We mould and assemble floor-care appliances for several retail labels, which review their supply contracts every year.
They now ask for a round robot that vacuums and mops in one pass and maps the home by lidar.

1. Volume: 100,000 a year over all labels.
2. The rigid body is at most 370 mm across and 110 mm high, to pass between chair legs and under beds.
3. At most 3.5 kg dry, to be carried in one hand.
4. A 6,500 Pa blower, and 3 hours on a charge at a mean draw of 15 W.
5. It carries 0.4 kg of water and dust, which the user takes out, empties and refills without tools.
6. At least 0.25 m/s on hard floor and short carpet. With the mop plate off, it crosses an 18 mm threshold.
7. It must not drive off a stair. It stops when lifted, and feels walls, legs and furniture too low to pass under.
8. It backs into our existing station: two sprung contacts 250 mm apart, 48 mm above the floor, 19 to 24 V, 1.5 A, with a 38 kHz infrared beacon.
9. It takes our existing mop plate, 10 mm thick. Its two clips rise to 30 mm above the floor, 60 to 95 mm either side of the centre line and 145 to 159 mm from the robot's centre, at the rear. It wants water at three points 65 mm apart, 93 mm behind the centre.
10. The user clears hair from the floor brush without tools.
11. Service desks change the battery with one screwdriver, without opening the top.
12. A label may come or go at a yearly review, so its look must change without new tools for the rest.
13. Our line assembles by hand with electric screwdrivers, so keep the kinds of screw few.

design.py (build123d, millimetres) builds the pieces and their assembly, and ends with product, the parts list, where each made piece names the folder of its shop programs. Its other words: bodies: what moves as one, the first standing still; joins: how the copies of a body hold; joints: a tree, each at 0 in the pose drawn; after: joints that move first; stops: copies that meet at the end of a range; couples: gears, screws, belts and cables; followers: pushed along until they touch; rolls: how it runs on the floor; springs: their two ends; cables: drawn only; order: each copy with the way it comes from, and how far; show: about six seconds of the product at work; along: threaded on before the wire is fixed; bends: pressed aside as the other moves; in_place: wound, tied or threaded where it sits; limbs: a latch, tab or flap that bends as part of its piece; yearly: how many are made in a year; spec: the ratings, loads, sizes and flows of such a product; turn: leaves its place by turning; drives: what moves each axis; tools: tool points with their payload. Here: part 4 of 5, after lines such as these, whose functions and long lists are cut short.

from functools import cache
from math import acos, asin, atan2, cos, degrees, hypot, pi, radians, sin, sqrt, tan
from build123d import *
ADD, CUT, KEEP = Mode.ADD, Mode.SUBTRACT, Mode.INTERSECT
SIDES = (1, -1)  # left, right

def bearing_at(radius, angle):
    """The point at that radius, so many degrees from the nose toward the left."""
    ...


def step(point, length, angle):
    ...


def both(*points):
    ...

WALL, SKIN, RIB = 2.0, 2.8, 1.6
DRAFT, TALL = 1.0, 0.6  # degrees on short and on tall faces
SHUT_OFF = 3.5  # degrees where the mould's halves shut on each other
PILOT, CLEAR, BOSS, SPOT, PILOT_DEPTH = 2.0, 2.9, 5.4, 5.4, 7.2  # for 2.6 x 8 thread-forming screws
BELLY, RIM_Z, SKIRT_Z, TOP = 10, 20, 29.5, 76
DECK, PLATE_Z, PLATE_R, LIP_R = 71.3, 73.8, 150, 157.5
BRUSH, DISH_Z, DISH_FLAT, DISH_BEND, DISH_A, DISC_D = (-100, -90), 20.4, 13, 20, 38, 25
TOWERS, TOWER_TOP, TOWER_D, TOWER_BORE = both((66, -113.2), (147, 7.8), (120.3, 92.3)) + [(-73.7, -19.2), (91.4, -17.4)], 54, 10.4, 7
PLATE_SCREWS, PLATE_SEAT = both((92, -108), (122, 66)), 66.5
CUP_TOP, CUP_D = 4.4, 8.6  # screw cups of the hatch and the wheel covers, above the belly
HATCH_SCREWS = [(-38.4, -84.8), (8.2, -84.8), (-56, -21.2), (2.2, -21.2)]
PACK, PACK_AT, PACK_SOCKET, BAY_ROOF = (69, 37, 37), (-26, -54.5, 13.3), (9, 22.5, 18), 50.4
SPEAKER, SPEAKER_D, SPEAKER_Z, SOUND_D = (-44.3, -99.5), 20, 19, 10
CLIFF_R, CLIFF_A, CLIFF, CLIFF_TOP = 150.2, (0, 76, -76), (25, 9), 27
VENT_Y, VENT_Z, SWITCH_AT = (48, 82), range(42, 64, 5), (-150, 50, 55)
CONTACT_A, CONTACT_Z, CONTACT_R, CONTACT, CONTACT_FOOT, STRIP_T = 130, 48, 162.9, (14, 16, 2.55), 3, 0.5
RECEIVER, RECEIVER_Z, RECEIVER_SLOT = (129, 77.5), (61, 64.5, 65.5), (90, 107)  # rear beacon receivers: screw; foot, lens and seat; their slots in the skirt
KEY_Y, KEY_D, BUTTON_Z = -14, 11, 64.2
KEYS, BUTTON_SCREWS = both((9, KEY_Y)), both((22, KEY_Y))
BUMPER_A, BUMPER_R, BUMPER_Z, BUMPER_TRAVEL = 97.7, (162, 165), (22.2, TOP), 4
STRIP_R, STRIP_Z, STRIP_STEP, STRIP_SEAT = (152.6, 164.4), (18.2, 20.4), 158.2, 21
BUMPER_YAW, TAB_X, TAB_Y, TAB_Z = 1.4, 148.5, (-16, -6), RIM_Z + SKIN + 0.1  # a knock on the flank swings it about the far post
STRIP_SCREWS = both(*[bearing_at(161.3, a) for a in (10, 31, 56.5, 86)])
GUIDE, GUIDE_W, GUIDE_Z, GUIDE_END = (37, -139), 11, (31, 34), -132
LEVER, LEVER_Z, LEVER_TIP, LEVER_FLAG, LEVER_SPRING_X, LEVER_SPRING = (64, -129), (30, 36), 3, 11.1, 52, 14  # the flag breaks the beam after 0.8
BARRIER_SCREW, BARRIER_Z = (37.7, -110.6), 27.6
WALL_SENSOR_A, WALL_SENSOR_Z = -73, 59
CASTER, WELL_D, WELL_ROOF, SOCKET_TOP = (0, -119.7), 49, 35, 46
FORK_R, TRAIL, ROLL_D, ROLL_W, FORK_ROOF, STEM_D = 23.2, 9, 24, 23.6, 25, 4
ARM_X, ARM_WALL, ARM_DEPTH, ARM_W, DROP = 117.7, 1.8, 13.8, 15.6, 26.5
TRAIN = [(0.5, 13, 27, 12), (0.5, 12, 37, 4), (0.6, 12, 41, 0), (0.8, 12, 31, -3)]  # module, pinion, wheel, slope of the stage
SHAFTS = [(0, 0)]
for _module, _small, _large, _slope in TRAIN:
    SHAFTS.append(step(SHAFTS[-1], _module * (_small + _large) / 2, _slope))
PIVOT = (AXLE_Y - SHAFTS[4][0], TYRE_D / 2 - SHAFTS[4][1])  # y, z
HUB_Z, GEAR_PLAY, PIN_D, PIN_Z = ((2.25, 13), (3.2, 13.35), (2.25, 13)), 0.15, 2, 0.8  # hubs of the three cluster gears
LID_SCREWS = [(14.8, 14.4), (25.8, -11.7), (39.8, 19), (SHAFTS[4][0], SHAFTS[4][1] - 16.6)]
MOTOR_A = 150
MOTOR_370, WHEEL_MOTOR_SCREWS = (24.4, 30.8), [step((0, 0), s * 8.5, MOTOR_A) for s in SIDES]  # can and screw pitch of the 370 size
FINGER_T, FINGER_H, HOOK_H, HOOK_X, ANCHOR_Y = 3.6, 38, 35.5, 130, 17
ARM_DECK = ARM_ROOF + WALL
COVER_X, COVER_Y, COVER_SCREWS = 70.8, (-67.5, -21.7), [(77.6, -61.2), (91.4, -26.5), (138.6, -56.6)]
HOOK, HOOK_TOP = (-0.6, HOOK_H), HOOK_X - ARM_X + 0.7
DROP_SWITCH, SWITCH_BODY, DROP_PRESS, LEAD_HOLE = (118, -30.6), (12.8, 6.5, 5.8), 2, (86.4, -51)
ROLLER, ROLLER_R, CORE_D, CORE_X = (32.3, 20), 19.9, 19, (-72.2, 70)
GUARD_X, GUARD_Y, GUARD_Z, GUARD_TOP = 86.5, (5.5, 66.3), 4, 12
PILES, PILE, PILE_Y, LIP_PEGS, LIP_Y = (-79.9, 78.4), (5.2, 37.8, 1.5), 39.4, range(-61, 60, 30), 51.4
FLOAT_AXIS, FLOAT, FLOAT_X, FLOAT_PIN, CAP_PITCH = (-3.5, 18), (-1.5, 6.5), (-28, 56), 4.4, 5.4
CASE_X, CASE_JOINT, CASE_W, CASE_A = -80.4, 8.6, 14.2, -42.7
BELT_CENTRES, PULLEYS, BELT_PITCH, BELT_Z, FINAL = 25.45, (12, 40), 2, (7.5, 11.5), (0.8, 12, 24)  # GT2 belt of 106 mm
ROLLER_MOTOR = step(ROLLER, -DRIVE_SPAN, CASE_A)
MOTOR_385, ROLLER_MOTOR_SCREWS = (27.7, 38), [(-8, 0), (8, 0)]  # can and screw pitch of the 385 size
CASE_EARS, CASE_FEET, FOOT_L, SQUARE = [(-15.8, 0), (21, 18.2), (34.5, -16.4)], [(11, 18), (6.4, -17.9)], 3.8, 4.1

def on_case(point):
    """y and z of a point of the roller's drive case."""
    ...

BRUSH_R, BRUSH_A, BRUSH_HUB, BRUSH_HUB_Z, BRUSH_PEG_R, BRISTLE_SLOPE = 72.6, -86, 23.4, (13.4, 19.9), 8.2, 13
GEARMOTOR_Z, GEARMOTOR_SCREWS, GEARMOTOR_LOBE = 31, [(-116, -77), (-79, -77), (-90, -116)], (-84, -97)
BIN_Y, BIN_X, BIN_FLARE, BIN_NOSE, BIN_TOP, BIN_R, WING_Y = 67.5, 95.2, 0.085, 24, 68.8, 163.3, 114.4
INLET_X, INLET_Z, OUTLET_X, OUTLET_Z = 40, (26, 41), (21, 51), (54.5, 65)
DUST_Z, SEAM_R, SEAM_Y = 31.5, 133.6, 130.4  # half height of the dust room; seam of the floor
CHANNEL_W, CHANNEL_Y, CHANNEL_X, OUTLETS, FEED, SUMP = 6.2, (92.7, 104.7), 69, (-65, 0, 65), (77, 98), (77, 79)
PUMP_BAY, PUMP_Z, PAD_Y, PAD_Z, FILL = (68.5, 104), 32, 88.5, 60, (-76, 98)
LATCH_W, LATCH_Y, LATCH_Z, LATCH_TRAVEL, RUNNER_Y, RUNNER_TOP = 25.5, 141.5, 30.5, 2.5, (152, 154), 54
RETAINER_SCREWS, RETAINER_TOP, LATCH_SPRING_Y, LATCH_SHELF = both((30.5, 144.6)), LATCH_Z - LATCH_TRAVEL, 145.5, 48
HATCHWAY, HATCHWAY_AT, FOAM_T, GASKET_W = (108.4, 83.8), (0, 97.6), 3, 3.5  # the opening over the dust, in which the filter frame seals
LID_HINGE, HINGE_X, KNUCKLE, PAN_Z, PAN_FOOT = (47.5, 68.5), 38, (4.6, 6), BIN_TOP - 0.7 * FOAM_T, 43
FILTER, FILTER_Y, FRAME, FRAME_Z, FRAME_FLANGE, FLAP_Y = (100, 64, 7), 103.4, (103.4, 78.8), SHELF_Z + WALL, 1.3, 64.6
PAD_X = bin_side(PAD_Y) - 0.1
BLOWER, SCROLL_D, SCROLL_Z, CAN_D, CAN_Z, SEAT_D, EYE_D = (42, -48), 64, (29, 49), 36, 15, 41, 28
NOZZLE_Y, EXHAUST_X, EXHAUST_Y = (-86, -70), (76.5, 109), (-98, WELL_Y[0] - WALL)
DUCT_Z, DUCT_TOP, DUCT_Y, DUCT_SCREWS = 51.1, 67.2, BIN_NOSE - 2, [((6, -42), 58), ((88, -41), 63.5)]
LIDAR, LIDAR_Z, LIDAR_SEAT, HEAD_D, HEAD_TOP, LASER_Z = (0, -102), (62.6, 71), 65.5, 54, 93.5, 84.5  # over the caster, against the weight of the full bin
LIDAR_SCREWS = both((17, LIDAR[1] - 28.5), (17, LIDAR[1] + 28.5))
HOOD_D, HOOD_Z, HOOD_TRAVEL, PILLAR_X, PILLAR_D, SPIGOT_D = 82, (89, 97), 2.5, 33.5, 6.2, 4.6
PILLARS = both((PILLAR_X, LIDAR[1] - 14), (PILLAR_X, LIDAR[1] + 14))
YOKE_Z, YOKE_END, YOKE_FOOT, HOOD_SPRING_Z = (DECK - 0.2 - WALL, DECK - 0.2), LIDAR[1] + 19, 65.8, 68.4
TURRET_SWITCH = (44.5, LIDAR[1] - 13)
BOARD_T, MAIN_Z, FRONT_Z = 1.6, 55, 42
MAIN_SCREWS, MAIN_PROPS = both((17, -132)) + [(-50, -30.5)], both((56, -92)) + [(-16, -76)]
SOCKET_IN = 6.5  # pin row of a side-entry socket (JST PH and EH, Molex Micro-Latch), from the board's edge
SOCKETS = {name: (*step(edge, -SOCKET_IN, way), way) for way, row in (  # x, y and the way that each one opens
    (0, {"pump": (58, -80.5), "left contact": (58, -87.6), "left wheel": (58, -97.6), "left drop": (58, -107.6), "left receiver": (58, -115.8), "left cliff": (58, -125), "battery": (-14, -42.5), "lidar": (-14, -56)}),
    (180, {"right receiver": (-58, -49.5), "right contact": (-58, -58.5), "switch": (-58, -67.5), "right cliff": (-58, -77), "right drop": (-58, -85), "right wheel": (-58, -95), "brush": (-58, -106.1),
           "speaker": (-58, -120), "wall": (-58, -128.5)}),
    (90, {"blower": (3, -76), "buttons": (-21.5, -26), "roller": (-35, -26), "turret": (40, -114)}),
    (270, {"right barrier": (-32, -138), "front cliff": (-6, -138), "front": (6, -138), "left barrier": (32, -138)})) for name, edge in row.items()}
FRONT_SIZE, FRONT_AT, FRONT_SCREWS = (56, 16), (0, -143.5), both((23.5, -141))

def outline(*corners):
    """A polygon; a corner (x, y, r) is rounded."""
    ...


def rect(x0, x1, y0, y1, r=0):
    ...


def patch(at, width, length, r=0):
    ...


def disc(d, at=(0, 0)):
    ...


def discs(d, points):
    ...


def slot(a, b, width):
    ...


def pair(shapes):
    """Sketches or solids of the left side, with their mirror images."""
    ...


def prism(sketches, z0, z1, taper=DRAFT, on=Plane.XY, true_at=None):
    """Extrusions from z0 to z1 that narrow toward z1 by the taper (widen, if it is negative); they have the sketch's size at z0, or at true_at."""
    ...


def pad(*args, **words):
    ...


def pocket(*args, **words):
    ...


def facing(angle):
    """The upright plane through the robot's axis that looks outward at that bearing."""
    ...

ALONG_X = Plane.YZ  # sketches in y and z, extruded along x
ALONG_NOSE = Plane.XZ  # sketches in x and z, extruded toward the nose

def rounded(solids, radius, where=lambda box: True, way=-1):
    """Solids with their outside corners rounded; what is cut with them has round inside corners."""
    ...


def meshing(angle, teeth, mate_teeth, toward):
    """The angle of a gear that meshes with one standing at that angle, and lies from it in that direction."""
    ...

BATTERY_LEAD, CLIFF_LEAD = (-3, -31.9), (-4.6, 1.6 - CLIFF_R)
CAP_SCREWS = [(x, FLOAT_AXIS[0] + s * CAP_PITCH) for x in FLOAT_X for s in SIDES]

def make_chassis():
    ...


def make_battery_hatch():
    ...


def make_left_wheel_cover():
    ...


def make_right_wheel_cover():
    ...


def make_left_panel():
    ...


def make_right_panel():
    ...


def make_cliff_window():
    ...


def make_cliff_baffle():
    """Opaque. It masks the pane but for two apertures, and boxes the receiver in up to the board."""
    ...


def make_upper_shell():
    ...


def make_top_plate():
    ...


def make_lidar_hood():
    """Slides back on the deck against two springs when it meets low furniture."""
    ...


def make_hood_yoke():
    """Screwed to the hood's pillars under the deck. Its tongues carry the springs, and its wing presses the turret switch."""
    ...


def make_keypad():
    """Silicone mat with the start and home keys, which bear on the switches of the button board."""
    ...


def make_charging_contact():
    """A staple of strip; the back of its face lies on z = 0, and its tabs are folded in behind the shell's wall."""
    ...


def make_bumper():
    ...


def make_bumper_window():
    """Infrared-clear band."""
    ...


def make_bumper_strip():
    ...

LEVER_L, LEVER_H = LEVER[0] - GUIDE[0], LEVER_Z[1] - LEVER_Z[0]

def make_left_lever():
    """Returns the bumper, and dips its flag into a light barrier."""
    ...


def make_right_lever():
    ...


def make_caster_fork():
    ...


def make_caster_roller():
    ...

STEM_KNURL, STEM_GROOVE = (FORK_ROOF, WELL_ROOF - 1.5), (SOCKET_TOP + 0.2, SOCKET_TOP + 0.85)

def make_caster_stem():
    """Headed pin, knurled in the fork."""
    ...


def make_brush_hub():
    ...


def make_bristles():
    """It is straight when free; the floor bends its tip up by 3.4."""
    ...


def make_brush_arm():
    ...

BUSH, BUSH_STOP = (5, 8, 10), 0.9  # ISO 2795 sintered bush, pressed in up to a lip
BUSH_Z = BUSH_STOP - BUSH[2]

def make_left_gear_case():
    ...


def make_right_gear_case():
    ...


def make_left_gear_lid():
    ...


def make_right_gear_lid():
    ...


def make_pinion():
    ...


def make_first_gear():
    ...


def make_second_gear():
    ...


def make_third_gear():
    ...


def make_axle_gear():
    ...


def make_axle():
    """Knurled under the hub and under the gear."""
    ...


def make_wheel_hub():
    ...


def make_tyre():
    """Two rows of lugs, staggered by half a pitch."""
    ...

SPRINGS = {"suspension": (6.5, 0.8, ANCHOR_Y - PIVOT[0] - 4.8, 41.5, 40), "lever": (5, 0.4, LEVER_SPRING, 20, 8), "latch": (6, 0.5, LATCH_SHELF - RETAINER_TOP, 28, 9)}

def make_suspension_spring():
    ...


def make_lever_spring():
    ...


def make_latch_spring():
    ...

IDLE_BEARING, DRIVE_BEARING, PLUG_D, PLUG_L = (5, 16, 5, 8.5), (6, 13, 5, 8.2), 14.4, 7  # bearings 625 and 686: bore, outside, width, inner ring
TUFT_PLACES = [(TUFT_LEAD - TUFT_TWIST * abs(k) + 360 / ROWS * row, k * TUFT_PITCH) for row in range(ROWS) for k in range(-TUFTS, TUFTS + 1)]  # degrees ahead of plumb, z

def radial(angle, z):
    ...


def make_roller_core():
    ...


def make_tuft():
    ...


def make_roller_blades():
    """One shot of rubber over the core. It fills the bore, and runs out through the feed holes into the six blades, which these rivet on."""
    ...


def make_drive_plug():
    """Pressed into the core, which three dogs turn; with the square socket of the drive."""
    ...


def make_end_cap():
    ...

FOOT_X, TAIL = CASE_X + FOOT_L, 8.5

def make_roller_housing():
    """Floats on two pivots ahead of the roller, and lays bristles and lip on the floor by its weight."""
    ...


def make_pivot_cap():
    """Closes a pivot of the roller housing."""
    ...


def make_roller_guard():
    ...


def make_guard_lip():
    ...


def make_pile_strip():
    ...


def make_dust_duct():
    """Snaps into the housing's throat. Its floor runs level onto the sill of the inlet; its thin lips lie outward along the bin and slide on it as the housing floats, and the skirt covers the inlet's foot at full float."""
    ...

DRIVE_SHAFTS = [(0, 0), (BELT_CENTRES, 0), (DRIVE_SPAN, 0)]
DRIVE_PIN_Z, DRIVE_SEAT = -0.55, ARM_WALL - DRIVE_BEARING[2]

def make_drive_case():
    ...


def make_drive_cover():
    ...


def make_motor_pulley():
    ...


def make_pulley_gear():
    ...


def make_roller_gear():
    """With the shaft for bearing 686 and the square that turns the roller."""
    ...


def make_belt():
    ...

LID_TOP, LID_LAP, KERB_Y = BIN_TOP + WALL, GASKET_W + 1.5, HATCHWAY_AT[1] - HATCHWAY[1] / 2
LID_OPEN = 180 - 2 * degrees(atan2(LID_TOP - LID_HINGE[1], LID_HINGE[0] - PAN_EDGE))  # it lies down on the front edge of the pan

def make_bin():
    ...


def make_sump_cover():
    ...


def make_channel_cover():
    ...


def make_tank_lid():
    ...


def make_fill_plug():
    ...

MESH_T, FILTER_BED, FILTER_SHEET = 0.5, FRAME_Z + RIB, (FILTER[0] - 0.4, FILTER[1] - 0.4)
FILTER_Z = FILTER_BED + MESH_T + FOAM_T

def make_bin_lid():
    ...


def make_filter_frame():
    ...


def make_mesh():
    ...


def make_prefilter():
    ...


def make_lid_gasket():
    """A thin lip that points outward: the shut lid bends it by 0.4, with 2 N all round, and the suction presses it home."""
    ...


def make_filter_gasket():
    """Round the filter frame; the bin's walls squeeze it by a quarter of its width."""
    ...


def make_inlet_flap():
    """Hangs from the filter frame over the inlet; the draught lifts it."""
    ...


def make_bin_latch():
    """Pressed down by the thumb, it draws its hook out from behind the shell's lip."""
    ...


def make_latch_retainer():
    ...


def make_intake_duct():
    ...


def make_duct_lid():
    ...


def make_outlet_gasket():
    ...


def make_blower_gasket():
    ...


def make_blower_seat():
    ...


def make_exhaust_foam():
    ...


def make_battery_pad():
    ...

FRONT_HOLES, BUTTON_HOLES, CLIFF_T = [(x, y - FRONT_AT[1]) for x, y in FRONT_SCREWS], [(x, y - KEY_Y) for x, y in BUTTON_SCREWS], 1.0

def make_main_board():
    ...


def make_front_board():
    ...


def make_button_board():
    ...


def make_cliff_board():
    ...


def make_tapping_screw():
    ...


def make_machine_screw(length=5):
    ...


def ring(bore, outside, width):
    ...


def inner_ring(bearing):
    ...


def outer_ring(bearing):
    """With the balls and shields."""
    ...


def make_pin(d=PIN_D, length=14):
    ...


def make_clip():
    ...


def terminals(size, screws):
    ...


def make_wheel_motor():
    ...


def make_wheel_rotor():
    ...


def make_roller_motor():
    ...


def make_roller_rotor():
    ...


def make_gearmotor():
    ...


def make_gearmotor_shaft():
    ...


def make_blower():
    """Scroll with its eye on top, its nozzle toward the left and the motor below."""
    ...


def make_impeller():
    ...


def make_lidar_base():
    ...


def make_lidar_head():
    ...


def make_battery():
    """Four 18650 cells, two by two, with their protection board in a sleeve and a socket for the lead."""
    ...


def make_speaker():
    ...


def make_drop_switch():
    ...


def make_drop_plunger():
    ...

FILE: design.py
def make_light_barrier():
    with BuildPart() as barrier:
        pad(rect(-6.4, 6.4, -9.6, -3.5) + slot((0, 0), (0, -5), 6) - disc(CLEAR), 0, WALL, 0)
        pad(pair(rect(2.9, 6.4, -8.8, -4.2)), WALL, 9.4, 0)
    return barrier.part


def make_receiver():
    """Drawn about its screw; it looks along +y."""
    foot, lens, seat = RECEIVER_Z
    with BuildPart() as receiver:
        pad(slot((0, 0), (0, 5), 6) - disc(CLEAR), seat - WALL, seat, 0)
        pad(rect(-4, 4, 3.5, 9), foot, DECK - 1, 0)
        pad(disc(4, (0, lens)), -9, -10.5, 0, ALONG_NOSE)
    return receiver.part


def make_wall_sensor():
    with BuildPart() as sensor:
        pad(rect(-6.1, 6.1, -154, -150) + [rect(-8, 8, -155.4, -153.4), rect(-8, 8, -151, -146)], WALL_SENSOR_Z, DECK - 0.1, 0)
        pocket(discs(3, both((3.5, 64))), 156, 154.4, 0, ALONG_NOSE)
    return sensor.part


def make_power_switch():
    with BuildPart() as switch:
        add(prism(patch((0, 0), 19, 12.7), 0, -11, 0) + prism(patch((0, 0), 21, 15), 0, 2, 0) + prism([patch((s * 3.5, 0), 0.8, 4.8) for s in SIDES], -11, -17.1, 0))
        pad(outline((-8.3, 1), (8.3, 1), (8.3, 5.1), (0, 3.1), (-8.3, 3.1)), -5, 5, 0, ALONG_NOSE)
        pocket([patch((s * 9, 0), 2.4, 8) for s in SIDES], 0, -9, 0)
        pad([outline(*[(s * x, z) for x, z in ((8.7, -9.5), (9.5, -9.5), (9.5, -6), (10.1, -2.3), (10.1, -1.72), (8.7, -1.72))]) for s in SIDES], -3, 3, 0, ALONG_NOSE)  # spring wings behind the panel
    return switch.part


def make_pump():
    middle = (FEED[0], (FEED[1] + SUMP[1]) / 2)
    with BuildPart() as pump:
        pad(patch(middle, 15, 26, 3), PUMP_Z, PUMP_Z + 16, 0)
        pad(patch(middle, 12, 15.5, 4), PUMP_Z + 16, BIN_TOP - 0.1, 0)
        pad([disc(3.2, p) - disc(1.6, p) for p in (SUMP, FEED)], PUMP_Z, PUMP_Z - 6, 0)
    return pump.part


def make_hepa_filter():
    with BuildPart() as element:
        pad(patch((0, 0), *FILTER[:2], 1), 0, FILTER[2], 0)
        for face, way in ((0, 1), (FILTER[2], -1)):  # pleats
            pocket([outline((x - 1.6, face - way), (x + 1.6, face - way), (x, face + 5.6 * way)) for x in range(-45 - way, 47, 4)], 2 - FILTER[1] / 2, FILTER[1] / 2 - 2, 0, ALONG_NOSE)
    return element.part


def make_pump_pads():
    with BuildPart() as block:
        pad(rect(PAD_X - 4, PAD_X + 1, PAD_Y - 5.98, PAD_Y + 5.98), PAD_Z, BIN_TOP, -SHUT_OFF)
        add(prism(patch((PAD_X - 1.5, PAD_Y), 3, 15), PAD_Z, BIN_TOP, 0), mode=KEEP)
        pocket(outline((PAD_X + 0.3, PAD_Y - 3.2), (PAD_X - 1.05, PAD_Y - 7.7), (PAD_X + 0.3, PAD_Y - 7.7)), PAD_Z, BIN_TOP, 0)  # leads the pins up from the bin's flank
        pad(rect(PAD_X - 4.6, PAD_X - 2.7, PAD_Y - 7.5, PAD_Y + 7.5), PAD_Z, BIN_TOP, 0)
    return block.part


def make_pump_pins():
    """The round-nosed pins stand on the pads, pressed in by 0.8 of their stroke."""
    with BuildPart() as block:
        pad(rect(PAD_X + 1.4, PAD_X + 4, PAD_Y - 6.18, PAD_Y + 6.18) + rect(PAD_X + 3.5, PAD_X + 6, PAD_Y - 7.5, PAD_Y + 7.5), PAD_Z, BIN_TOP - 0.3, 0)
        add(rounded(prism(discs(2, [(PAD_Y + s * 2.5, PAD_Z + 4) for s in SIDES]), PAD_X, PAD_X + 2, 0, ALONG_X), 0.8, lambda box: box.max.X < PAD_X + 0.1))
    return block.part


# ================================================================ Places
FLIP = Rot(180, 0, 0)


def at(point, z=0, angle=0):
    return Pos(*point, z) * Rot(0, 0, angle)


def arm_frame(side):
    return Location(Plane((side * ARM_X, *PIVOT), x_dir=(0, 1, 0), z_dir=(1, 0, 0)))


def in_arm(side, point=(0, 0), z=0, angle=0):
    """The right arm carries the left one's parts, turned over."""
    return arm_frame(side) * at(point, side * z, angle) * Rot(90 - 90 * side, 0, 0)


def rearward(x, y, z):
    return Location(Plane((x, y, z), x_dir=(1, 0, 0), z_dir=(0, 1, 0)))


def crosswise(x, y, z):
    return Location(Plane((x, y, z), x_dir=(0, 1, 0), z_dir=(1, 0, 0)))


IN_ROLLER = crosswise(0, *ROLLER)
IN_DRIVE = Location(Plane((CASE_X, *ROLLER_MOTOR), x_dir=(0, *step((0, 0), 1, CASE_A)), z_dir=(-1, 0, 0)))
GEAR_ANGLES = [0]
for _module, _small, _large, _slope in TRAIN:
    GEAR_ANGLES.append(meshing(GEAR_ANGLES[-1], _small, _large, _slope))
CASTER_AXLE = (CASTER[1] + TRAIL, ROLL_D / 2)
SUSPENSION_ENDS = [(PIVOT[0] + FINGER_T / 2 + 0.1 + length, PIVOT[1] + HOOK_H) for length in (0, SPRINGS["suspension"][2])]
LEVER_SPRING_ENDS = [(LEVER[1] + 1.5 + length, LEVER_Z[0] + LEVER_H / 2) for length in (0, LEVER_SPRING)]
CUP_SEAT = CUP_TOP - WALL

if __name__ == "__main__":
    screw, motor_screw, pin, washer, hook_washer = make_tapping_screw(), make_machine_screw(), make_pin(), ring(3.2, 7, 0.5), ring(2.7, 6, 0.5)
    cliff_window, cliff_board, contact, lever_spring, barrier = make_cliff_window(), make_cliff_board(), make_charging_contact(), make_lever_spring(), make_light_barrier()
    wheel_motor, wheel_rotor, pinion, first_gear, second_gear, third_gear = make_wheel_motor(), make_wheel_rotor(), make_pinion(), make_first_gear(), make_second_gear(), make_third_gear()
    axle, axle_gear, bush, wheel_hub, tyre, suspension_spring = make_axle(), make_axle_gear(), ring(BUSH[0] + 0.02, *BUSH[1:]), make_wheel_hub(), make_tyre(), make_suspension_spring()
    drop_switch, drop_plunger, brush_arm, bristles, pivot_cap = make_drop_switch(), make_drop_plunger(), make_brush_arm(), make_bristles(), make_pivot_cap()
    tuft, pile_strip, hose, cliff_baffle, receiver = make_tuft(), make_pile_strip(), ring(3, 5, 14), make_cliff_baffle(), make_receiver()
    assembly = Compound(children=[
        Location() * make_chassis(),  # Chassis-1
        Location() * make_battery_hatch(),  # Battery hatch-1
        *[at(p, BELLY + CUP_SEAT) * FLIP * screw for p in HATCH_SCREWS],  # Hatch screw
        Pos(*PACK_AT) * make_battery(),  # Battery-1
        at(PACK_AT[:2], BELLY + 2.2) * make_battery_pad(),  # Battery pad-1
        Location() * make_left_wheel_cover(),  # Left wheel cover-1
        Location() * make_right_wheel_cover(),  # Right wheel cover-1
        *[at(p, z + CUP_SEAT) * FLIP * screw for point, z in zip(COVER_SCREWS, (BELLY, BELLY, RIM_Z)) for p in both(point)],  # Cover screw
        Location() * make_left_panel(),  # Left panel-1
        Location() * make_right_panel(),  # Right panel-1
        *[at(bearing_at(CLIFF_R, a), RIM_Z, a) * cliff_window for a in CLIFF_A],  # Cliff window
        *[at(bearing_at(CLIFF_R, a), RIM_Z, a) * cliff_baffle for a in CLIFF_A],  # Cliff baffle
        *[at(bearing_at(CLIFF_R, a), CLIFF_TOP + CLIFF_T, a) * FLIP * cliff_board for a in CLIFF_A],  # Cliff board
        at(SPEAKER, SPEAKER_Z) * make_speaker(),  # Speaker-1
        Pos(0, 0, MAIN_Z) * make_main_board(),  # Main board-1
        *[at(p, MAIN_Z + BOARD_T) * screw for p in MAIN_SCREWS],  # Main board screw
        at(FRONT_AT, FRONT_Z) * make_front_board(),  # Front board-1
        *[at(p, FRONT_Z + BOARD_T) * screw for p in FRONT_SCREWS],  # Front board screw
        Rot(0, 0, WALL_SENSOR_A) * make_wall_sensor(),  # Wall sensor-1
        Location() * make_pump_pins(),  # Pump pins-1

        Location() * make_upper_shell(),  # Upper shell-1
        *[at(p, TOWER_TOP - WALL) * FLIP * screw for p in TOWERS],  # Shell screw
        Location() * make_top_plate(),  # Top plate-1
        *[at(p, PLATE_SEAT - WALL) * FLIP * screw for p in PLATE_SCREWS],  # Plate screw
        Location() * make_lidar_hood(),  # Lidar hood-1
        Location() * make_hood_yoke(),  # Hood yoke-1
        *[at(p, YOKE_Z[0]) * FLIP * screw for p in PILLARS],  # Hood screw
        *[rearward(s * PILLAR_X, YOKE_END, HOOD_SPRING_Z) * lever_spring for s in SIDES],  # Hood spring
        at(TURRET_SWITCH, DECK) * Rot(0, 180, 0) * drop_switch,  # Turret switch-1
        at(TURRET_SWITCH, DECK) * Rot(0, 180, 0) * drop_plunger,  # Turret plunger-1
        *[at(p) * receiver for p in both(RECEIVER)],  # Rear receiver
        *[at(p, RECEIVER_Z[2] - WALL) * FLIP * screw for p in both(RECEIVER)],  # Receiver screw
        Location() * make_lidar_base(),  # Lidar base-1
        at(LIDAR) * make_lidar_head(),  # Lidar head-1
        *[at(p, LIDAR_SEAT - WALL) * FLIP * screw for p in LIDAR_SCREWS],  # Lidar screw
        Location() * make_keypad(),  # Keypad-1
        Pos(0, KEY_Y, BUTTON_Z) * make_button_board(),  # Button board-1
        *[at(p, BUTTON_Z) * FLIP * screw for p in BUTTON_SCREWS],  # Button screw
        *[Location(facing(s * CONTACT_A)) * Pos(0, CONTACT_Z, CONTACT_R) * contact for s in SIDES],  # Charging contact
        Location(Plane(SWITCH_AT, x_dir=(0, 0, 1), z_dir=(-1, 0, 0))) * make_power_switch(),  # Power switch-1

        Location() * make_bumper(),  # Bumper-1
        Location() * make_bumper_window(),  # Bumper window-1
        Location() * make_bumper_strip(),  # Bumper strip-1
        *[at(p, STRIP_SEAT) * FLIP * screw for p in STRIP_SCREWS],  # Strip screw
        at(LEVER, LEVER_Z[0]) * make_left_lever(),  # Left lever-1
        at(both(LEVER)[1], LEVER_Z[0]) * make_right_lever(),  # Right lever-1
        *[rearward(s * LEVER_SPRING_X, *LEVER_SPRING_ENDS[0]) * lever_spring for s in SIDES],  # Lever spring
        *[at(p, z[1] + 0.2) * washer for point, z in ((GUIDE, GUIDE_Z), (LEVER, LEVER_Z)) for p in both(point)],  # Post washer
        *[at(p, z[1] + 0.7) * screw for point, z in ((GUIDE, GUIDE_Z), (LEVER, LEVER_Z)) for p in both(point)],  # Post screw
        *[at(p, BARRIER_Z) * barrier for p in both(BARRIER_SCREW)],  # Light barrier
        *[at(p, BARRIER_Z + WALL) * screw for p in both(BARRIER_SCREW)],  # Barrier screw

        at(CASTER) * make_caster_fork(),  # Caster fork-1
        at(CASTER) * make_caster_stem(),  # Caster stem-1
        at(CASTER, STEM_GROOVE[0] + 0.025) * make_clip(),  # Caster clip-1
        crosswise(-16, *CASTER_AXLE) * make_pin(4, 32),  # Caster pin-1
        crosswise(0, *CASTER_AXLE) * make_caster_roller(),  # Caster roller-1

        arm_frame(1) * make_left_gear_case(),  # Left gear case-1
        arm_frame(-1) * make_right_gear_case(),  # Right gear case-1
        arm_frame(1) * make_left_gear_lid(),  # Left gear lid-1
        arm_frame(-1) * make_right_gear_lid(),  # Right gear lid-1
        *[in_arm(s, p, ARM_W - 0.5) * screw for s in SIDES for p in LID_SCREWS],  # Gear lid screw
        *[in_arm(s, HOOK, HOOK_TOP) * hook_washer for s in SIDES],  # Hook washer
        *[in_arm(s, HOOK, HOOK_TOP + 0.5) * screw for s in SIDES],  # Hook screw
        *[in_arm(s, angle=MOTOR_A * (1 - s)) * wheel_motor for s in SIDES],  # Wheel motor
        *[in_arm(s) * wheel_rotor for s in SIDES],  # Wheel rotor
        *[in_arm(s, p, ARM_WALL) * motor_screw for s in SIDES for p in WHEEL_MOTOR_SCREWS],  # Wheel motor screw, thread lock
        *[in_arm(s) * pinion for s in SIDES],  # Pinion
        *[in_arm(s, p, PIN_Z) * pin for s in SIDES for p in SHAFTS[1:4]],  # Gear pin
        *[in_arm(s, SHAFTS[1], 0, GEAR_ANGLES[1]) * first_gear for s in SIDES],  # First gear
        *[in_arm(s, SHAFTS[2], 0, GEAR_ANGLES[2]) * second_gear for s in SIDES],  # Second gear
        *[in_arm(s, SHAFTS[3], 0, GEAR_ANGLES[3]) * third_gear for s in SIDES],  # Third gear
        *[in_arm(s, SHAFTS[4], 0, GEAR_ANGLES[4]) * axle_gear for s in SIDES],  # Axle gear
        *[in_arm(s, SHAFTS[4]) * axle for s in SIDES],  # Axle
        *[in_arm(s, SHAFTS[4], BUSH_Z) * bush for s in SIDES],  # Axle bush
        *[in_arm(s, SHAFTS[4]) * wheel_hub for s in SIDES],  # Wheel hub
        *[in_arm(s, SHAFTS[4]) * tyre for s in SIDES],  # Tyre
        *[rearward(s * HOOK_X, *SUSPENSION_ENDS[0]) * suspension_spring for s in SIDES],  # Suspension spring
        *[at(p, ARM_DECK) * drop_switch for p in both(DROP_SWITCH)],  # Drop switch
        *[at(p, ARM_DECK) * drop_plunger for p in both(DROP_SWITCH)],  # Drop plunger

        Location() * make_gearmotor(),  # Brush gearmotor-1
        at(BRUSH, 0, BRUSH_A) * make_gearmotor_shaft(),  # Brush shaft-1
        *[at(p, GEARMOTOR_Z + WALL) * screw for p in GEARMOTOR_SCREWS],  # Gearmotor screw
        at(BRUSH, 0, BRUSH_A) * make_brush_hub(),  # Brush hub-1
        *[at(BRUSH, 0, BRUSH_A + 120 * k) * brush_arm for k in range(3)],  # Brush arm
        *[at(BRUSH, 0, BRUSH_A + 120 * k) * bristles for k in range(3)],  # Bristles

        at(BRUSH, BRUSH_HUB_Z[0] + 1.5) * FLIP * make_machine_screw(8),  # Brush screw-1

        Location() * make_roller_housing(),  # Roller housing-1
        *[Pos(x, *FLOAT_AXIS) * pivot_cap for x in FLOAT_X],  # Pivot cap
        *[at(p, FLOAT_AXIS[1] + WALL) * screw for p in CAP_SCREWS],  # Cap screw
        Location() * make_dust_duct(),  # Dust duct-1
        Location() * make_roller_guard(),  # Roller guard-1
        Location() * make_guard_lip(),  # Guard lip-1
        *[Pos(x, PILE_Y, GUARD_Z - PILE[2]) * pile_strip for x in PILES],  # Pile strip
        IN_DRIVE * make_drive_case(),  # Drive case-1
        *[crosswise(FOOT_X + 2.3 - (on_case(p)[1] - GUARD_TOP) * tan(radians(TALL)), *on_case(p)) * screw for p in CASE_FEET],  # Drive case screw
        IN_DRIVE * make_drive_cover(),  # Drive cover-1
        *[IN_DRIVE * at(p, CASE_JOINT + WALL) * screw for p in CASE_EARS],  # Drive cover screw
        IN_DRIVE * make_roller_motor(),  # Roller motor-1
        IN_DRIVE * make_roller_rotor(),  # Roller rotor-1
        *[IN_DRIVE * at(p, ARM_WALL) * motor_screw for p in ROLLER_MOTOR_SCREWS],  # Roller motor screw, thread lock
        IN_DRIVE * make_motor_pulley(),  # Motor pulley-1
        IN_DRIVE * make_belt(),  # Belt-1
        IN_DRIVE * at(DRIVE_SHAFTS[1], DRIVE_PIN_Z) * pin,  # Pulley pin-1
        IN_DRIVE * at(DRIVE_SHAFTS[1], 0, meshing(CASE_A, FINAL[2], FINAL[1], 180)) * make_pulley_gear(),  # Pulley gear-1
        IN_DRIVE * at(DRIVE_SHAFTS[2], 0, CASE_A) * make_roller_gear(),  # Roller gear-1
        IN_DRIVE * at(DRIVE_SHAFTS[2], DRIVE_SEAT) * inner_ring(DRIVE_BEARING),  # Drive bearing inner-1
        IN_DRIVE * at(DRIVE_SHAFTS[2], DRIVE_SEAT) * outer_ring(DRIVE_BEARING),  # Drive bearing outer-1
        IN_ROLLER * make_roller_core(),  # Roller core-1
        IN_ROLLER * make_drive_plug(),  # Drive plug-1
        IN_ROLLER * make_end_cap(),  # End cap-1
        IN_ROLLER * Pos(0, 0, CORE_X[1] - IDLE_BEARING[2]) * inner_ring(IDLE_BEARING),  # Idle bearing inner-1
        IN_ROLLER * Pos(0, 0, CORE_X[1] - IDLE_BEARING[2]) * outer_ring(IDLE_BEARING),  # Idle bearing outer-1
        *[IN_ROLLER * Location(radial(*place)) * tuft for place in TUFT_PLACES],  # Tuft
        IN_ROLLER * make_roller_blades(),  # Roller blades-1

        at(BLOWER) * make_blower_seat(),  # Blower seat-1
        at(BLOWER) * make_blower(),  # Blower-1
        at(BLOWER) * make_impeller(),  # Impeller-1
        at(BLOWER, SCROLL_Z[1]) * make_blower_gasket(),  # Blower gasket-1
        Location() * make_intake_duct(),  # Intake duct-1
        Location() * make_duct_lid(),  # Duct lid-1
        *[at(p, z + WALL) * screw for p, z in DUCT_SCREWS],  # Duct screw
        rearward(sum(OUTLET_X) / 2, DUCT_Y, sum(OUTLET_Z) / 2) * make_outlet_gasket(),  # Outlet gasket-1
        Pos(sum(EXHAUST_X) / 2, sum(EXHAUST_Y) / 2, SCROLL_Z[1]) * make_exhaust_foam(),  # Exhaust foam-1

        Location() * make_bin(),  # Bin-1
        Location() * make_sump_cover(),  # Sump cover-1
        Location() * make_channel_cover(),  # Channel cover-1
        Location() * make_tank_lid(),  # Tank lid-1
        at(FILL, LID_TOP) * make_fill_plug(),  # Fill plug-1
        Location() * make_pump(),  # Pump-1
        *[at(p, 17) * hose for p in (SUMP, FEED)],  # Hose
        Location() * make_pump_pads(),  # Pump pads-1
        Location() * make_bin_lid(),  # Bin lid-1
        Location() * make_lid_gasket(),  # Lid gasket-1
        *[crosswise(s * HINGE_X - 7, *LID_HINGE) * pin for s in SIDES],  # Hinge pin
        Location() * make_filter_frame(),  # Filter frame-1
        at(HATCHWAY_AT, FRAME_Z + FRAME_FLANGE) * make_filter_gasket(),  # Filter gasket-1
        Pos(0, FILTER_Y, FILTER_BED) * make_mesh(),  # Mesh-1
        Pos(0, FILTER_Y, FILTER_BED + MESH_T) * make_prefilter(),  # Prefilter-1
        Pos(0, FILTER_Y, FILTER_Z) * make_hepa_filter(),  # HEPA filter-1
        Location() * make_inlet_flap(),  # Inlet flap-1
        Location() * make_bin_latch(),  # Bin latch-1
        Pos(0, LATCH_SPRING_Y, RETAINER_TOP) * make_latch_spring(),  # Latch spring-1
        Location() * make_latch_retainer(),  # Latch retainer-1
        *[at(p, RETAINER_TOP - WALL) * FLIP * screw for p in RETAINER_SCREWS],  # Retainer screw
    ])


# ================================================================ Product
X, Y, Z, NX, NY, NZ = (1, 0, 0), (0, 1, 0), (0, 0, 1), (-1, 0, 0), (0, -1, 0), (0, 0, -1)
BLACK, DARK, SMOKED, NATURAL, RUBBER = "#303032 plastic", "#1c1c1e plastic", "#58585a plastic", "#e8e6dc plastic", "#2a2a2b rubber"
HANDS = (("left", "Left", 1, 1), ("right", "Right", -1, 2))  # name, piece, side, copy
POWER_PINS = {"battery": (-3.96, 3.96), "switch": (-1.98, 1.98), "roller": (-1.25, 1.25), "brush": (-2, 2), **dict.fromkeys(("wheel", "buttons"), (-4, -2)), **dict.fromkeys(("blower", "front", "lidar"), (-3, -1)), **dict.fromkeys(("cliff", "barrier", "wall", "receiver"), (-2, 0))}
YAW_SLIDE = round(GUIDE[0] * sin(radians(BUMPER_YAW)), 2)  # how far the bumper's middle goes back in a full swing
BIN_OUT, FLAP_OPEN, LEVER_SWING = 180, 40, round(degrees(asin(BUMPER_TRAVEL / LEVER_L)), 1)


def copies(name, last, first=1):
    return [f"{name}-{k}" for k in range(first, last + 1)]


def one(*names, k=1):
    return [f"{name}-{k}" for name in names]


def share(name, each, k):
    """The copies of the left (1) or right (2) side."""
    return copies(name, each * k, each * (k - 1) + 1)


def made(material, finish, *names, **words):
    return {name: {"folder": name.lower().replace(" ", "_"), "material": material, "finish": finish, **words} for name in names}


def bought(name, finish, *names, **words):
    return {piece: {"bought": name, "finish": finish, **words} for piece in names}


def tapped(points, z0, z1):
    return [{"male": False, "d": 2.5, "pitch": 0.45, "from": [*p, z0], "to": [*p, z1]} for p in points]


def put(names, way=None, travel=40):
    return {"put": one(names) if isinstance(names, str) and names[0] != "@" else [names] if isinstance(names, str) else names, **({"from": way, "travel": travel} if way else {})}


def group(name, *steps):
    return {"group": name, "steps": list(steps)}


def hinge(name, on, point, axis, moves=None, **words):
    return {"name": name, "type": "hinge", "on": on, "moves": moves or name, "at": point, "axis": axis, **words}


def slide(name, on, point, axis, travel, **words):
    return {"name": name, "type": "slide", "on": on, "moves": name, "at": point, "axis": axis, "range": [0, travel], **words}


def shaft_at(side, k):
    return side * ARM_X, PIVOT[0] + SHAFTS[k][0], PIVOT[1] + SHAFTS[k][1]


def outward(angle):
    """The way that a tuft or blade of the roller points."""
    return 0, -sin(radians(angle)), -cos(radians(angle))


def wire(d, colour, path, end="chassis"):
    legs = [(b - a).normalized() for a, b in zip(path, path[1:])]
    ways = [legs[0]] * 2 + [(a + b).normalized() for a, b in zip(legs[1:], legs[2:])] + legs[-1:]
    return {"d": d, "finish": f"{colour} rubber", "through": [["chassis" if p is not path[-1] else end, [round(c, 2) for c in p], [round(c, 3) for c in w]] for p, w in zip(path, ways)]}


def way_from(socket, *points, pin=0):
    """From a pin of a socket of the main board, so far from the middle of its row."""
    x, y, way = SOCKETS[socket]
    return [Vector(*step(step((x, y), pin, way + 90), reach, way), MAIN_Z + BOARD_T + 2.5) for reach in (0, SOCKET_IN)] + [Vector(p) for p in points]


def leads(socket, d, colour, *points, back=(), end="chassis"):
    """Feed and return, side by side; signal cores run in the feed's sleeve.
    back: the return's own last points, where it parts from the feed's last; end: the body on which both end."""
    path, sides = way_from(socket, *points), [Vector(*step((0, 0), 1, SOCKETS[socket][2] + 90))]
    for before, after in zip(path, path[2:] + path[-1:]):
        along = (after - before).normalized()
        sides.append((sides[-1] - along * sides[-1].dot(along)).normalized())
    pins = POWER_PINS.get(socket.split()[-1], (-1, 1))
    feed, other = [way_from(socket, *[p - side * (s * d / 2) for p, side in zip(path[2:], sides[2:])], pin=pin) for s, pin in zip(SIDES, pins)]
    if back:
        feed[-1], other[-1:] = path[-1], [Vector(p) for p in back]
    return [wire(d, colour, feed, end), wire(d, "black", other, end)]


def cliff_lead(angle, *heights):
    return [(*tuple(Vector(CLIFF_LEAD).rotate(Axis.Z, angle))[:2], z) for z in (*heights, CLIFF_TOP + CLIFF_T)]


def wheel_tab(side, k):
    y, z = terminals(MOTOR_370, WHEEL_MOTOR_SCREWS)[k]
    return side * (ARM_X - MOTOR_370[1] - 1.5), PIVOT[0] + y, PIVOT[1] + z


def roller_tab(k):
    return CASE_X + MOTOR_385[1] + 2, *on_case(terminals(MOTOR_385, ROLLER_MOTOR_SCREWS)[k])


def switch_tab(up):
    return SWITCH_AT[0] + 17.1, SWITCH_AT[1], SWITCH_AT[2] + up * 3.5


def drop_tab(side, x):
    return side * (DROP_SWITCH[0] + x), DROP_SWITCH[1] + 5.5, ARM_DECK + 3.2


def contact_foot(side):
    return *bearing_at(CONTACT_R - CONTACT[2], side * CONTACT_A), CONTACT_Z + 6


def turret_tab(x):
    return TURRET_SWITCH[0] + x, TURRET_SWITCH[1] + 5.5, DECK - 3.2


def service_loop(side, z0, z1):
    """A loose turn beside the bin's bay."""
    return [(side * x, y, z0 + (z1 - z0) * k / 6) for k in range(7) for x, y in [step((121, 66), 13, 180 - 60 * k)]]


def wheel_module(hand, piece, side, k):
    out, back = (side, 0, 0), (-side, 0, 0)
    return [group(f"{hand} axle", put(one("Axle", k=k)), put(one("Axle gear", k=k), out)),
            group(f"{hand} wheel", put(one("Wheel hub", k=k)), {"put": one("Tyre", k=k), "in_place": "poured"}),  # the tread is injected over the hub
            group(f"{hand} module", put(f"{piece} gear case"), put(one("Axle bush", k=k), back), put(one("Wheel motor", "Wheel rotor", k=k), back), put(share("Wheel motor screw, thread lock", 2, k), out),
                  put(one("Pinion", k=k), out), put(share("Gear pin", 3, k), out), put(f"@{hand} axle", out), *[put(one(gear, k=k), out) for gear in ("Second gear", "Third gear", "First gear")],
                  put(f"{piece} gear lid", out), put(one("Hook washer", k=k), out), put(share("Gear lid screw", 4, k) + one("Hook screw", k=k), out), put(f"@{hand} wheel", back))]


TUFT_ROWS = {angle: [f"Tuft-{k + 1}" for k, place in enumerate(TUFT_PLACES) if place[0] == angle] for angle, _ in TUFT_PLACES}
TUFTING = copies("Tuft", len(TUFT_PLACES))
STAGES = [("wheel", "Axle gear"), ("third gear", "Third gear"), ("second gear", "Second gear"), ("first gear", "First gear"), ("rotor", "Pinion")]

product = {
    "name": "Robot vacuum and mop with lidar",
    "yearly": 100000,
    "pieces": {
        **made("ABS", BLACK, "Chassis", "Battery hatch", "Left wheel cover", "Right wheel cover", "Left panel", "Right panel", "Bumper strip", "Brush hub", "Cliff baffle"),
        **made("ABS", BLACK, "Roller guard", set=True),
        **made("PA6-GF30", BLACK, "Left gear case", "Right gear case", "Left gear lid", "Right gear lid", "Drive case"),
        **made("ABS", DARK, "Wheel hub", "Roller housing", "Drive cover", "Roller core", "Intake duct", "Duct lid", "Filter frame"),
        **made("PC-ABS", DARK, "Upper shell", "Top plate", "Lidar hood", "Bumper"),
        **made("PC", "#101012 plastic", "Bumper window"),
        **made("PC", SMOKED, "Cliff window", "Bin", "Sump cover", "Channel cover", "Tank lid", "Bin lid", "Latch retainer"),
        **made("acetal (POM)", DARK, "Caster fork", "Caster roller", "Bin latch", "Drive plug", "End cap", "Pivot cap", "Hood yoke"),
        **made("acetal (POM)", DARK, "Left lever", "Right lever"),  # carbon black, so that their flags stop infrared
        **made("acetal (POM)", NATURAL, "First gear", "Third gear", "Motor pulley", "Roller gear"),
        **made("PA6", NATURAL, "Pinion", "Second gear", "Axle gear", "Pulley gear"),
        **made("TPE", RUBBER, "Tyre", "Brush arm", "Roller blades", "Guard lip", "Dust duct", "Blower seat"),
        **made("silicone", "#8c8c8e rubber", "Keypad", "Inlet flap", "Fill plug"),
        **made("foam", "#262626 foam", "Battery pad", "Blower gasket", "Outlet gasket", "Filter gasket", "Exhaust foam", "Prefilter"),
        **made("rubber EPDM", RUBBER, "Lid gasket"),
        **made("fabric", "white fabric", "Mesh"),
        **made("felt", "#8a8a8a felt", "Pile strip"),
        **made("cold-heading steel C10C", "nickel", "Axle", "Caster stem"),
        **made("spring steel", "steel", "Suspension spring", "Lever spring"),
        "Hood spring": {"folder": "lever_spring", "material": "spring steel", "finish": "steel"},
        **made("stainless steel 304", "stainless steel", "Latch spring"),
        **made("brass C260", "nickel", "Charging contact"),
        **made("FR4", "green", "Main board", "Front board", "Button board", "Cliff board"),
        **bought("TAPPING 2.6x8", "blackened steel", *[f"{place} screw" for place in ("Hatch", "Cover", "Main board", "Front board", "Shell", "Plate", "Hood", "Lidar", "Button", "Post", "Barrier", "Gear lid",
                                                                                   "Hook", "Gearmotor", "Cap", "Drive case", "Drive cover", "Duct", "Retainer", "Receiver")]),
        **bought("TAPPING 2.6x8", "nickel", "Strip screw"),
        **bought("ISO7045 M2.5x5", "zinc steel", "Wheel motor screw, thread lock", "Roller motor screw, thread lock"),
        **bought("ISO7045 M2.5x8", "nickel", "Brush screw"),
        **bought("ISO7089 M3", "zinc steel", "Post washer"),
        **bought("ISO7089 M2.5", "zinc steel", "Hook washer"),
        **bought("ISO2338 2x14", "steel", "Gear pin", "Pulley pin", "Hinge pin"),
        **bought("ISO2338 4x32", "blackened steel", "Caster pin"),
        **bought("DIN6799 3.2", "blackened steel", "Caster clip"),
        **bought("BEARING 686", "steel", "Drive bearing inner", "Drive bearing outer"),
        **bought("BEARING 625", "steel", "Idle bearing inner", "Idle bearing outer"),
        **bought("SWITCH rocker", "black plastic", "Power switch"),
        **bought("sintered bronze bush 5 x 8 x 10, ISO 2795", "bronze", "Axle bush", material="sintered bronze", grams=2),
        **bought("DC motor 370, 14.4 V 3 W, 4800 rpm, with Hall encoder", "zinc steel", "Wheel motor", grams=40, threads=tapped(WHEEL_MOTOR_SCREWS, 0, -3.9)),
        **bought("DC motor 370, 14.4 V 3 W, 4800 rpm, with Hall encoder", "steel", "Wheel rotor", grams=20),
        **bought("DC motor 385, 14.4 V 12 W, 8700 rpm", "zinc steel", "Roller motor", grams=48, threads=tapped(ROLLER_MOTOR_SCREWS, 0, -3.9)),
        **bought("DC motor 385, 14.4 V 12 W, 8700 rpm", "steel", "Roller rotor", grams=24),
        **bought("side brush gear motor 14.4 V 1.5 W, 160 rpm", DARK, "Brush gearmotor", grams=56),
        **bought("side brush gear motor 14.4 V 1.5 W, 160 rpm", NATURAL, "Brush shaft", grams=4, threads=tapped([(0, 0)], BRUSH_HUB_Z[0] + 3.1, 23.5)),
        **bought("brushless blower motor 14.4 V 40 W, 36000 rpm, 6500 Pa, with driver", DARK, "Blower", grams=135),
        **bought("brushless blower motor 14.4 V 40 W, 36000 rpm, 6500 Pa, with driver", NATURAL, "Impeller", grams=25),
        **bought("360 degree lidar 5 V 1.5 W with its motor", DARK, "Lidar base", grams=115),
        **bought("360 degree lidar 5 V 1.5 W with its motor", DARK, "Lidar head", grams=55),
        **bought("Li-ion battery pack 14.4 V 3.5 Ah, 4 x 18650, with protection board and thermistor", "#2858a8 plastic", "Battery", grams=200),
        **bought("diaphragm pump 5 V 0.5 W with check valve", NATURAL, "Pump", grams=16),
        **bought("silicone hose 3 x 5", "white rubber", "Hose", material="silicone", grams=0.2),
        **bought("contact pad block, 2 poles", "black plastic", "Pump pads", grams=1),
        **bought("spring pin connector, 2 poles, stroke 1.5, 0.6 N a pin", "black plastic", "Pump pins", grams=1),
        **bought("microswitch with hinge lever, 30 V 0.1 A", "black plastic", "Drop switch", "Turret switch", grams=0.5),
        **bought("microswitch with hinge lever, 30 V 0.1 A", "red plastic", "Drop plunger", "Turret plunger", grams=0.1),
        **bought("slotted light barrier 3.3 V", "black plastic", "Light barrier", grams=1),
        **bought("infrared wall sensor 3.3 V", "black plastic", "Wall sensor", grams=3),
        **bought("infrared beacon receiver 38 kHz 3.3 V", "black plastic", "Rear receiver", grams=1),
        **bought("speaker 20 mm, 8 ohm 1 W", "black plastic", "Speaker", grams=4),
        **bought("pleated HEPA filter H12, 100 x 64 x 7", "white paper", "HEPA filter", material="paper", grams=10),
        **bought("toothed belt GT2, 106 x 4", "black rubber", "Belt", material="rubber", grams=0.6),
        # filament is bought by the hank; the tufting machine and the brush arm's mould pick it into bundles
        **bought("tuft of nylon bristles", "#505052 plastic", "Tuft", material="nylon bristles", grams=0.06),
        **bought("bundle of nylon bristles", "#343436 plastic", "Bristles", material="nylon bristles", grams=0.25),
    },
    "bodies": {
        "chassis": one("Chassis"),
        **{f"{hand} arm": one(f"{piece} gear case", f"{piece} gear lid") + one("Wheel motor", "Axle bush", "Hook screw", "Hook washer", k=k) + share("Wheel motor screw, thread lock", 2, k) + share("Gear pin", 3, k) + share("Gear lid screw", 4, k) for hand, piece, _, k in HANDS},
        **{f"{hand} wheel": one("Axle", "Axle gear", "Wheel hub", "Tyre", k=k) for hand, _, _, k in HANDS},
        **{f"{hand} {body}": one(gear, k=k) for hand, _, _, k in HANDS for body, gear in STAGES[1:4]},
        **{f"{hand} rotor": one("Wheel rotor", "Pinion", k=k) for hand, _, _, k in HANDS},
        **{f"{hand} plunger": one("Drop plunger", k=k) for hand, _, _, k in HANDS},
        **{f"{hand} lever": one(f"{piece} lever") for hand, piece, _, _ in HANDS},
        "caster": one("Caster fork", "Caster stem", "Caster clip", "Caster pin"),
        "caster roller": one("Caster roller"),
        "side brush": one("Brush shaft", "Brush hub", "Brush screw") + copies("Brush arm", 3) + copies("Bristles", 3),
        "roller housing": one("Roller housing", "Dust duct", "Roller guard", "Guard lip", "Drive case", "Drive cover", "Roller motor", "Belt", "Pulley pin", "Drive bearing outer", "End cap", "Idle bearing inner")
                          + copies("Pile strip", 2) + copies("Drive case screw", 2) + copies("Drive cover screw", 3) + copies("Roller motor screw, thread lock", 2),
        "roller": one("Roller core", "Drive plug", "Idle bearing outer", "Roller gear", "Drive bearing inner", "Roller blades") + TUFTING,
        "pulley": one("Pulley gear"),
        "roller rotor": one("Roller rotor", "Motor pulley"),
        "impeller": one("Impeller"),
        "lidar": one("Lidar head"),
        "hood": one("Lidar hood", "Hood yoke") + copies("Hood screw", 4),
        "turret plunger": one("Turret plunger"),
        "bumper": one("Bumper", "Bumper window", "Bumper strip") + copies("Strip screw", 8),
        "bin": one("Bin", "Sump cover", "Channel cover", "Tank lid", "Fill plug", "Pump", "Pump pads", "Filter frame", "Filter gasket", "Mesh", "Prefilter", "HEPA filter", "Inlet flap", "Latch retainer", "Latch spring")
               + copies("Hose", 2) + copies("Retainer screw", 2) + copies("Hinge pin", 2),
        "latch": one("Bin latch"),
        "bin lid": one("Bin lid", "Lid gasket"),
    },
    "joins": [
        *[[name, "Chassis-1", "press"] for name in one("Blower seat") + copies("Drop switch", 2)],  # the blower and the shell hold them down
        ["Turret switch-1", "Upper shell-1", "press"],
        *[[name, "Chassis-1", "snap"] for name in copies("Cliff window", 3)],
        *[[name, "Upper shell-1", "stake"] for name in copies("Charging contact", 2)],  # their tabs are folded over behind the wall
        *[[f"Axle bush-{k}", f"{piece} gear case-1", "press"] for _, piece, _, k in HANDS],
        *[[*one(a, b, k=k), "press"] for k in (1, 2) for a, b in (("Pinion", "Wheel rotor"), ("Axle gear", "Axle"), ("Wheel hub", "Axle"))],  # on knurls
        *[[name, f"{piece} gear case-1", "press"] for _, piece, _, k in HANDS for name in share("Gear pin", 3, k)],
        *[[*one("Tyre", "Wheel hub", k=k), "overmould"] for k in (1, 2)],
        *[[name, "Brush hub-1", "snap"] for name in copies("Brush arm", 3)],
        *[[*one("Brush arm", "Bristles", k=k), "overmould"] for k in (1, 2, 3)],
        *[[name, "Roller core-1", "press"] for name in TUFTING],  # each is a hank of filament, folded and stapled into its blind hole with a wire anchor
        ["Roller blades-1", "Roller core-1", "overmould"],
        *[[name, other, "press"] for name in copies("Hose", 2) for other in one("Bin", "Pump")],
        *[[*one(a, b), "press"] for a, b in (("Caster stem", "Caster fork"), ("Motor pulley", "Roller rotor"))],  # on knurls
        *[[*one(a, b), "press"] for a, b in (("Drive plug", "Roller core"), ("Idle bearing outer", "Roller core"), ("Idle bearing inner", "End cap"), ("Drive bearing outer", "Drive case"), ("Drive bearing inner", "Roller gear"),
                                             ("Pulley pin", "Drive case"), ("Blower", "Blower seat"), ("Fill plug", "Tank lid"), ("Filter gasket", "Bin"), ("Inlet flap", "Filter frame"))],
        ["HEPA filter-1", "Filter frame-1", "press"],  # the element comes with a foam band round its edge, which seals in the frame
        ["Guard lip-1", "Roller guard-1", "stake"],
        *[[name, "Tank lid-1", "snap"] for name in copies("Hinge pin", 2)],
        *[[*one(a, b), "snap"] for a, b in (("Caster pin", "Caster fork"), ("Caster clip", "Caster stem"), ("Roller guard", "Roller housing"), ("Dust duct", "Roller housing"), ("Power switch", "Upper shell"))],
        # ultrasonic; the first of each pair is moulded with an energy director
        *[[*one(a, b), "weld"] for a, b in (("Bumper window", "Bumper"), ("Duct lid", "Intake duct"), ("Tank lid", "Bin"), ("Sump cover", "Bin"), ("Channel cover", "Bin"))],
        *[["Pump pads-1", other, "glue"] for other in one("Bin", "Tank lid")],  # bedded all round in sealant, which keeps the pump's bay dry
        # by self-adhesive tape; the filter's gasket by contact cement
        *[[name, "Roller guard-1", "glue"] for name in copies("Pile strip", 2)],
        *[[*one(a, b), "glue"] for a, b in (("Battery pad", "Battery hatch"), ("Blower gasket", "Blower"), ("Outlet gasket", "Intake duct"), ("Lid gasket", "Bin lid"), ("Filter gasket", "Filter frame"),
                                            ("Exhaust foam", "Chassis"), ("Speaker", "Chassis"), ("Left panel", "Chassis"), ("Right panel", "Chassis"))],
    ],
    "joints": [
        *[hinge(f"{hand} arm", "chassis", shaft_at(s, 0), NX, range=[0, DROP], lifted=True) for hand, _, s, _ in HANDS],
        *[hinge(f"{hand} {body}", f"{hand} arm", shaft_at(s, 4 - k), X) for hand, _, s, _ in HANDS for k, (body, _) in enumerate(STAGES)],
        *[slide(f"{hand} plunger", "chassis", (s * DROP_SWITCH[0], DROP_SWITCH[1], ARM_DECK + 2.9), Y, DROP_PRESS) for hand, _, s, _ in HANDS],
        hinge("caster", "chassis", (*CASTER, WELL_ROOF), Z),
        hinge("caster roller", "caster", (0, *CASTER_AXLE), X),
        hinge("side brush", "chassis", (*BRUSH, DISH_Z), Z),
        hinge("float", "chassis", (0, *FLOAT_AXIS), X, "roller housing", range=list(FLOAT), holds_by="load", lifted=True),  # the floor carries it; it drops to its stop when the robot is lifted
        hinge("roller", "roller housing", (0, *ROLLER), X),
        hinge("pulley", "roller housing", (CASE_X, *on_case(DRIVE_SHAFTS[1])), X),
        hinge("roller rotor", "roller housing", (CASE_X, *ROLLER_MOTOR), X),
        hinge("impeller", "chassis", (*BLOWER, SCROLL_Z[0]), Z),
        hinge("lidar", "chassis", (*LIDAR, LIDAR_Z[1]), Z),
        slide("hood", "chassis", (*LIDAR, PLATE_Z), Y, HOOD_TRAVEL),
        slide("turret plunger", "chassis", (*TURRET_SWITCH, DECK - 2.9), Y, DROP_PRESS),
        {"name": "bumper", "type": "turn-slide", "on": "chassis", "moves": "bumper", "at": (0, GUIDE[1], GUIDE_Z[0]), "axis": Y, "about": Z,
         "range": {"slide": [0, BUMPER_TRAVEL], "turn": [-BUMPER_YAW, BUMPER_YAW]}, "after": {"bumper.slide": YAW_SLIDE}},
        *[hinge(f"{hand} lever", "chassis", (s * LEVER[0], LEVER[1], LEVER_Z[0]), (0, 0, -s), range=[0, LEVER_SWING]) for hand, _, s, _ in HANDS],
        slide("bin", "chassis", (0, BIN_Y, BIN_TOP), Y, BIN_OUT, comes_out=True, after={"latch": LATCH_TRAVEL}),
        slide("latch", "bin", (0, RUNNER_Y[0], RUNNER_TOP), NZ, LATCH_TRAVEL),
        hinge("bin lid", "bin", (0, *LID_HINGE), X, range=[0, round(LID_OPEN, 1)], after={"latch": LATCH_TRAVEL, "bin": BIN_OUT}),
    ],
    "stops": [
        *[{"joint": f"{hand} arm", "at": end, "between": one(f"{piece} gear case", "Chassis")} for hand, piece, _, _ in HANDS for end in (0, DROP)],
        *[{"joint": "float", "at": end, "between": one("Roller housing", "Chassis")} for end in FLOAT],
        *[{"joint": "bumper.slide", "at": end, "between": one("Bumper", "Chassis")} for end in (0, BUMPER_TRAVEL)],
        *[{"joint": "bumper.turn", "at": s * BUMPER_YAW, "between": one("Bumper", "Chassis")} for s in SIDES],
        *[{"joint": "hood", "at": end, "between": one("Lidar hood", "Upper shell")} for end in (0, HOOD_TRAVEL)],
        {"joint": "latch", "at": 0, "between": one("Bin latch", "Bin")},
        {"joint": "latch", "at": LATCH_TRAVEL, "between": one("Bin latch", "Latch retainer")},
        *[{"joint": "bin lid", "at": end, "between": one("Bin lid", "Tank lid")} for end in (0, round(LID_OPEN, 1))],
    ],
    "couples": [
        *[{"follows": f"{hand} {fast[0]}", "drive": f"{hand} {slow[0]}", "ratio": -large / small, "between": one(fast[1], slow[1], k=k)}
          for hand, _, _, k in HANDS for slow, fast, (_, small, large, _) in zip(STAGES, STAGES[1:], TRAIN[::-1])],
        {"follows": "pulley", "drive": "roller", "ratio": -FINAL[2] / FINAL[1], "between": one("Pulley gear", "Roller gear")},
        {"follows": "roller rotor", "drive": "pulley", "between": one("Motor pulley", "Pulley gear"), "belt": "Belt-1"},
    ],
    "followers": [
        *[{"joint": f"{hand} lever", "between": one(f"{piece} lever", "Bumper"), "toward": -1} for hand, piece, _, _ in HANDS],
        *[{"joint": f"{hand} plunger", "between": [f"Drop plunger-{k}", f"{piece} gear case-1"], "toward": -1} for hand, piece, _, k in HANDS],
        {"joint": "turret plunger", "between": one("Turret plunger", "Hood yoke"), "toward": -1},
    ],
    "bends": [one("Dust duct", "Bin")],
    "limbs": [{"name": "flap", "of": "Inlet flap-1", "box": [(-INLET_X - 4, 60, INLET_Z[0] - 4), (INLET_X + 4, 72, FRAME_Z - 2)], "at": (0, FLAP_Y, FRAME_Z - 2), "axis": X, "range": [0, FLAP_OPEN]}],
    "springs": [
        *[{"copy": f"Suspension spring-{k}", "from": [f"{hand} arm", (s * HOOK_X, *SUSPENSION_ENDS[0])], "to": ["chassis", (s * HOOK_X, *SUSPENSION_ENDS[1])]} for hand, _, s, k in HANDS],
        *[{"copy": f"Lever spring-{k}", "from": [f"{hand} lever", (s * LEVER_SPRING_X, *LEVER_SPRING_ENDS[0])], "to": ["chassis", (s * LEVER_SPRING_X, *LEVER_SPRING_ENDS[1])]} for hand, _, s, k in HANDS],
        *[{"copy": f"Hood spring-{k}", "from": ["hood", (s * PILLAR_X, YOKE_END, HOOD_SPRING_Z)], "to": ["chassis", (s * PILLAR_X, YOKE_END + LEVER_SPRING, HOOD_SPRING_Z)]} for _, _, s, k in HANDS],
        {"copy": "Latch spring-1", "from": ["bin", (0, LATCH_SPRING_Y, RETAINER_TOP)], "to": ["latch", (0, LATCH_SPRING_Y, LATCH_SHELF)]},
    ],
    "drives": [
        *[{"joint": f"{hand} wheel", "by": one("Wheel motor", "Wheel rotor", k=k), "rated": 0.1, "peak": 0.4, "speed": 510} for hand, _, _, k in HANDS],
        {"joint": "roller", "by": one("Roller motor", "Roller rotor"), "rated": 0.05, "peak": 0.2, "speed": 7800},
        {"joint": "side brush", "by": one("Brush gearmotor", "Brush shaft"), "rated": 0.03, "peak": 0.1, "speed": 960},
        {"joint": "impeller", "by": one("Blower", "Impeller"), "rated": 0.008, "peak": 0.012, "speed": 216000},
        {"joint": "lidar", "by": one("Lidar base", "Lidar head"), "rated": 0.005, "peak": 0.01, "speed": 1800},
    ],
    "tools": [{"on": "Bin-1", "at": (0, FILTER_Y, DUST_Z), "payload_kg": 0.4}],  # a full tank, and the dust
    "rolls": {"along": NY, "wheels": [["left wheel", "Tyre-1"], ["right wheel", "Tyre-2"], ["caster roller", "Caster roller-1"]]},
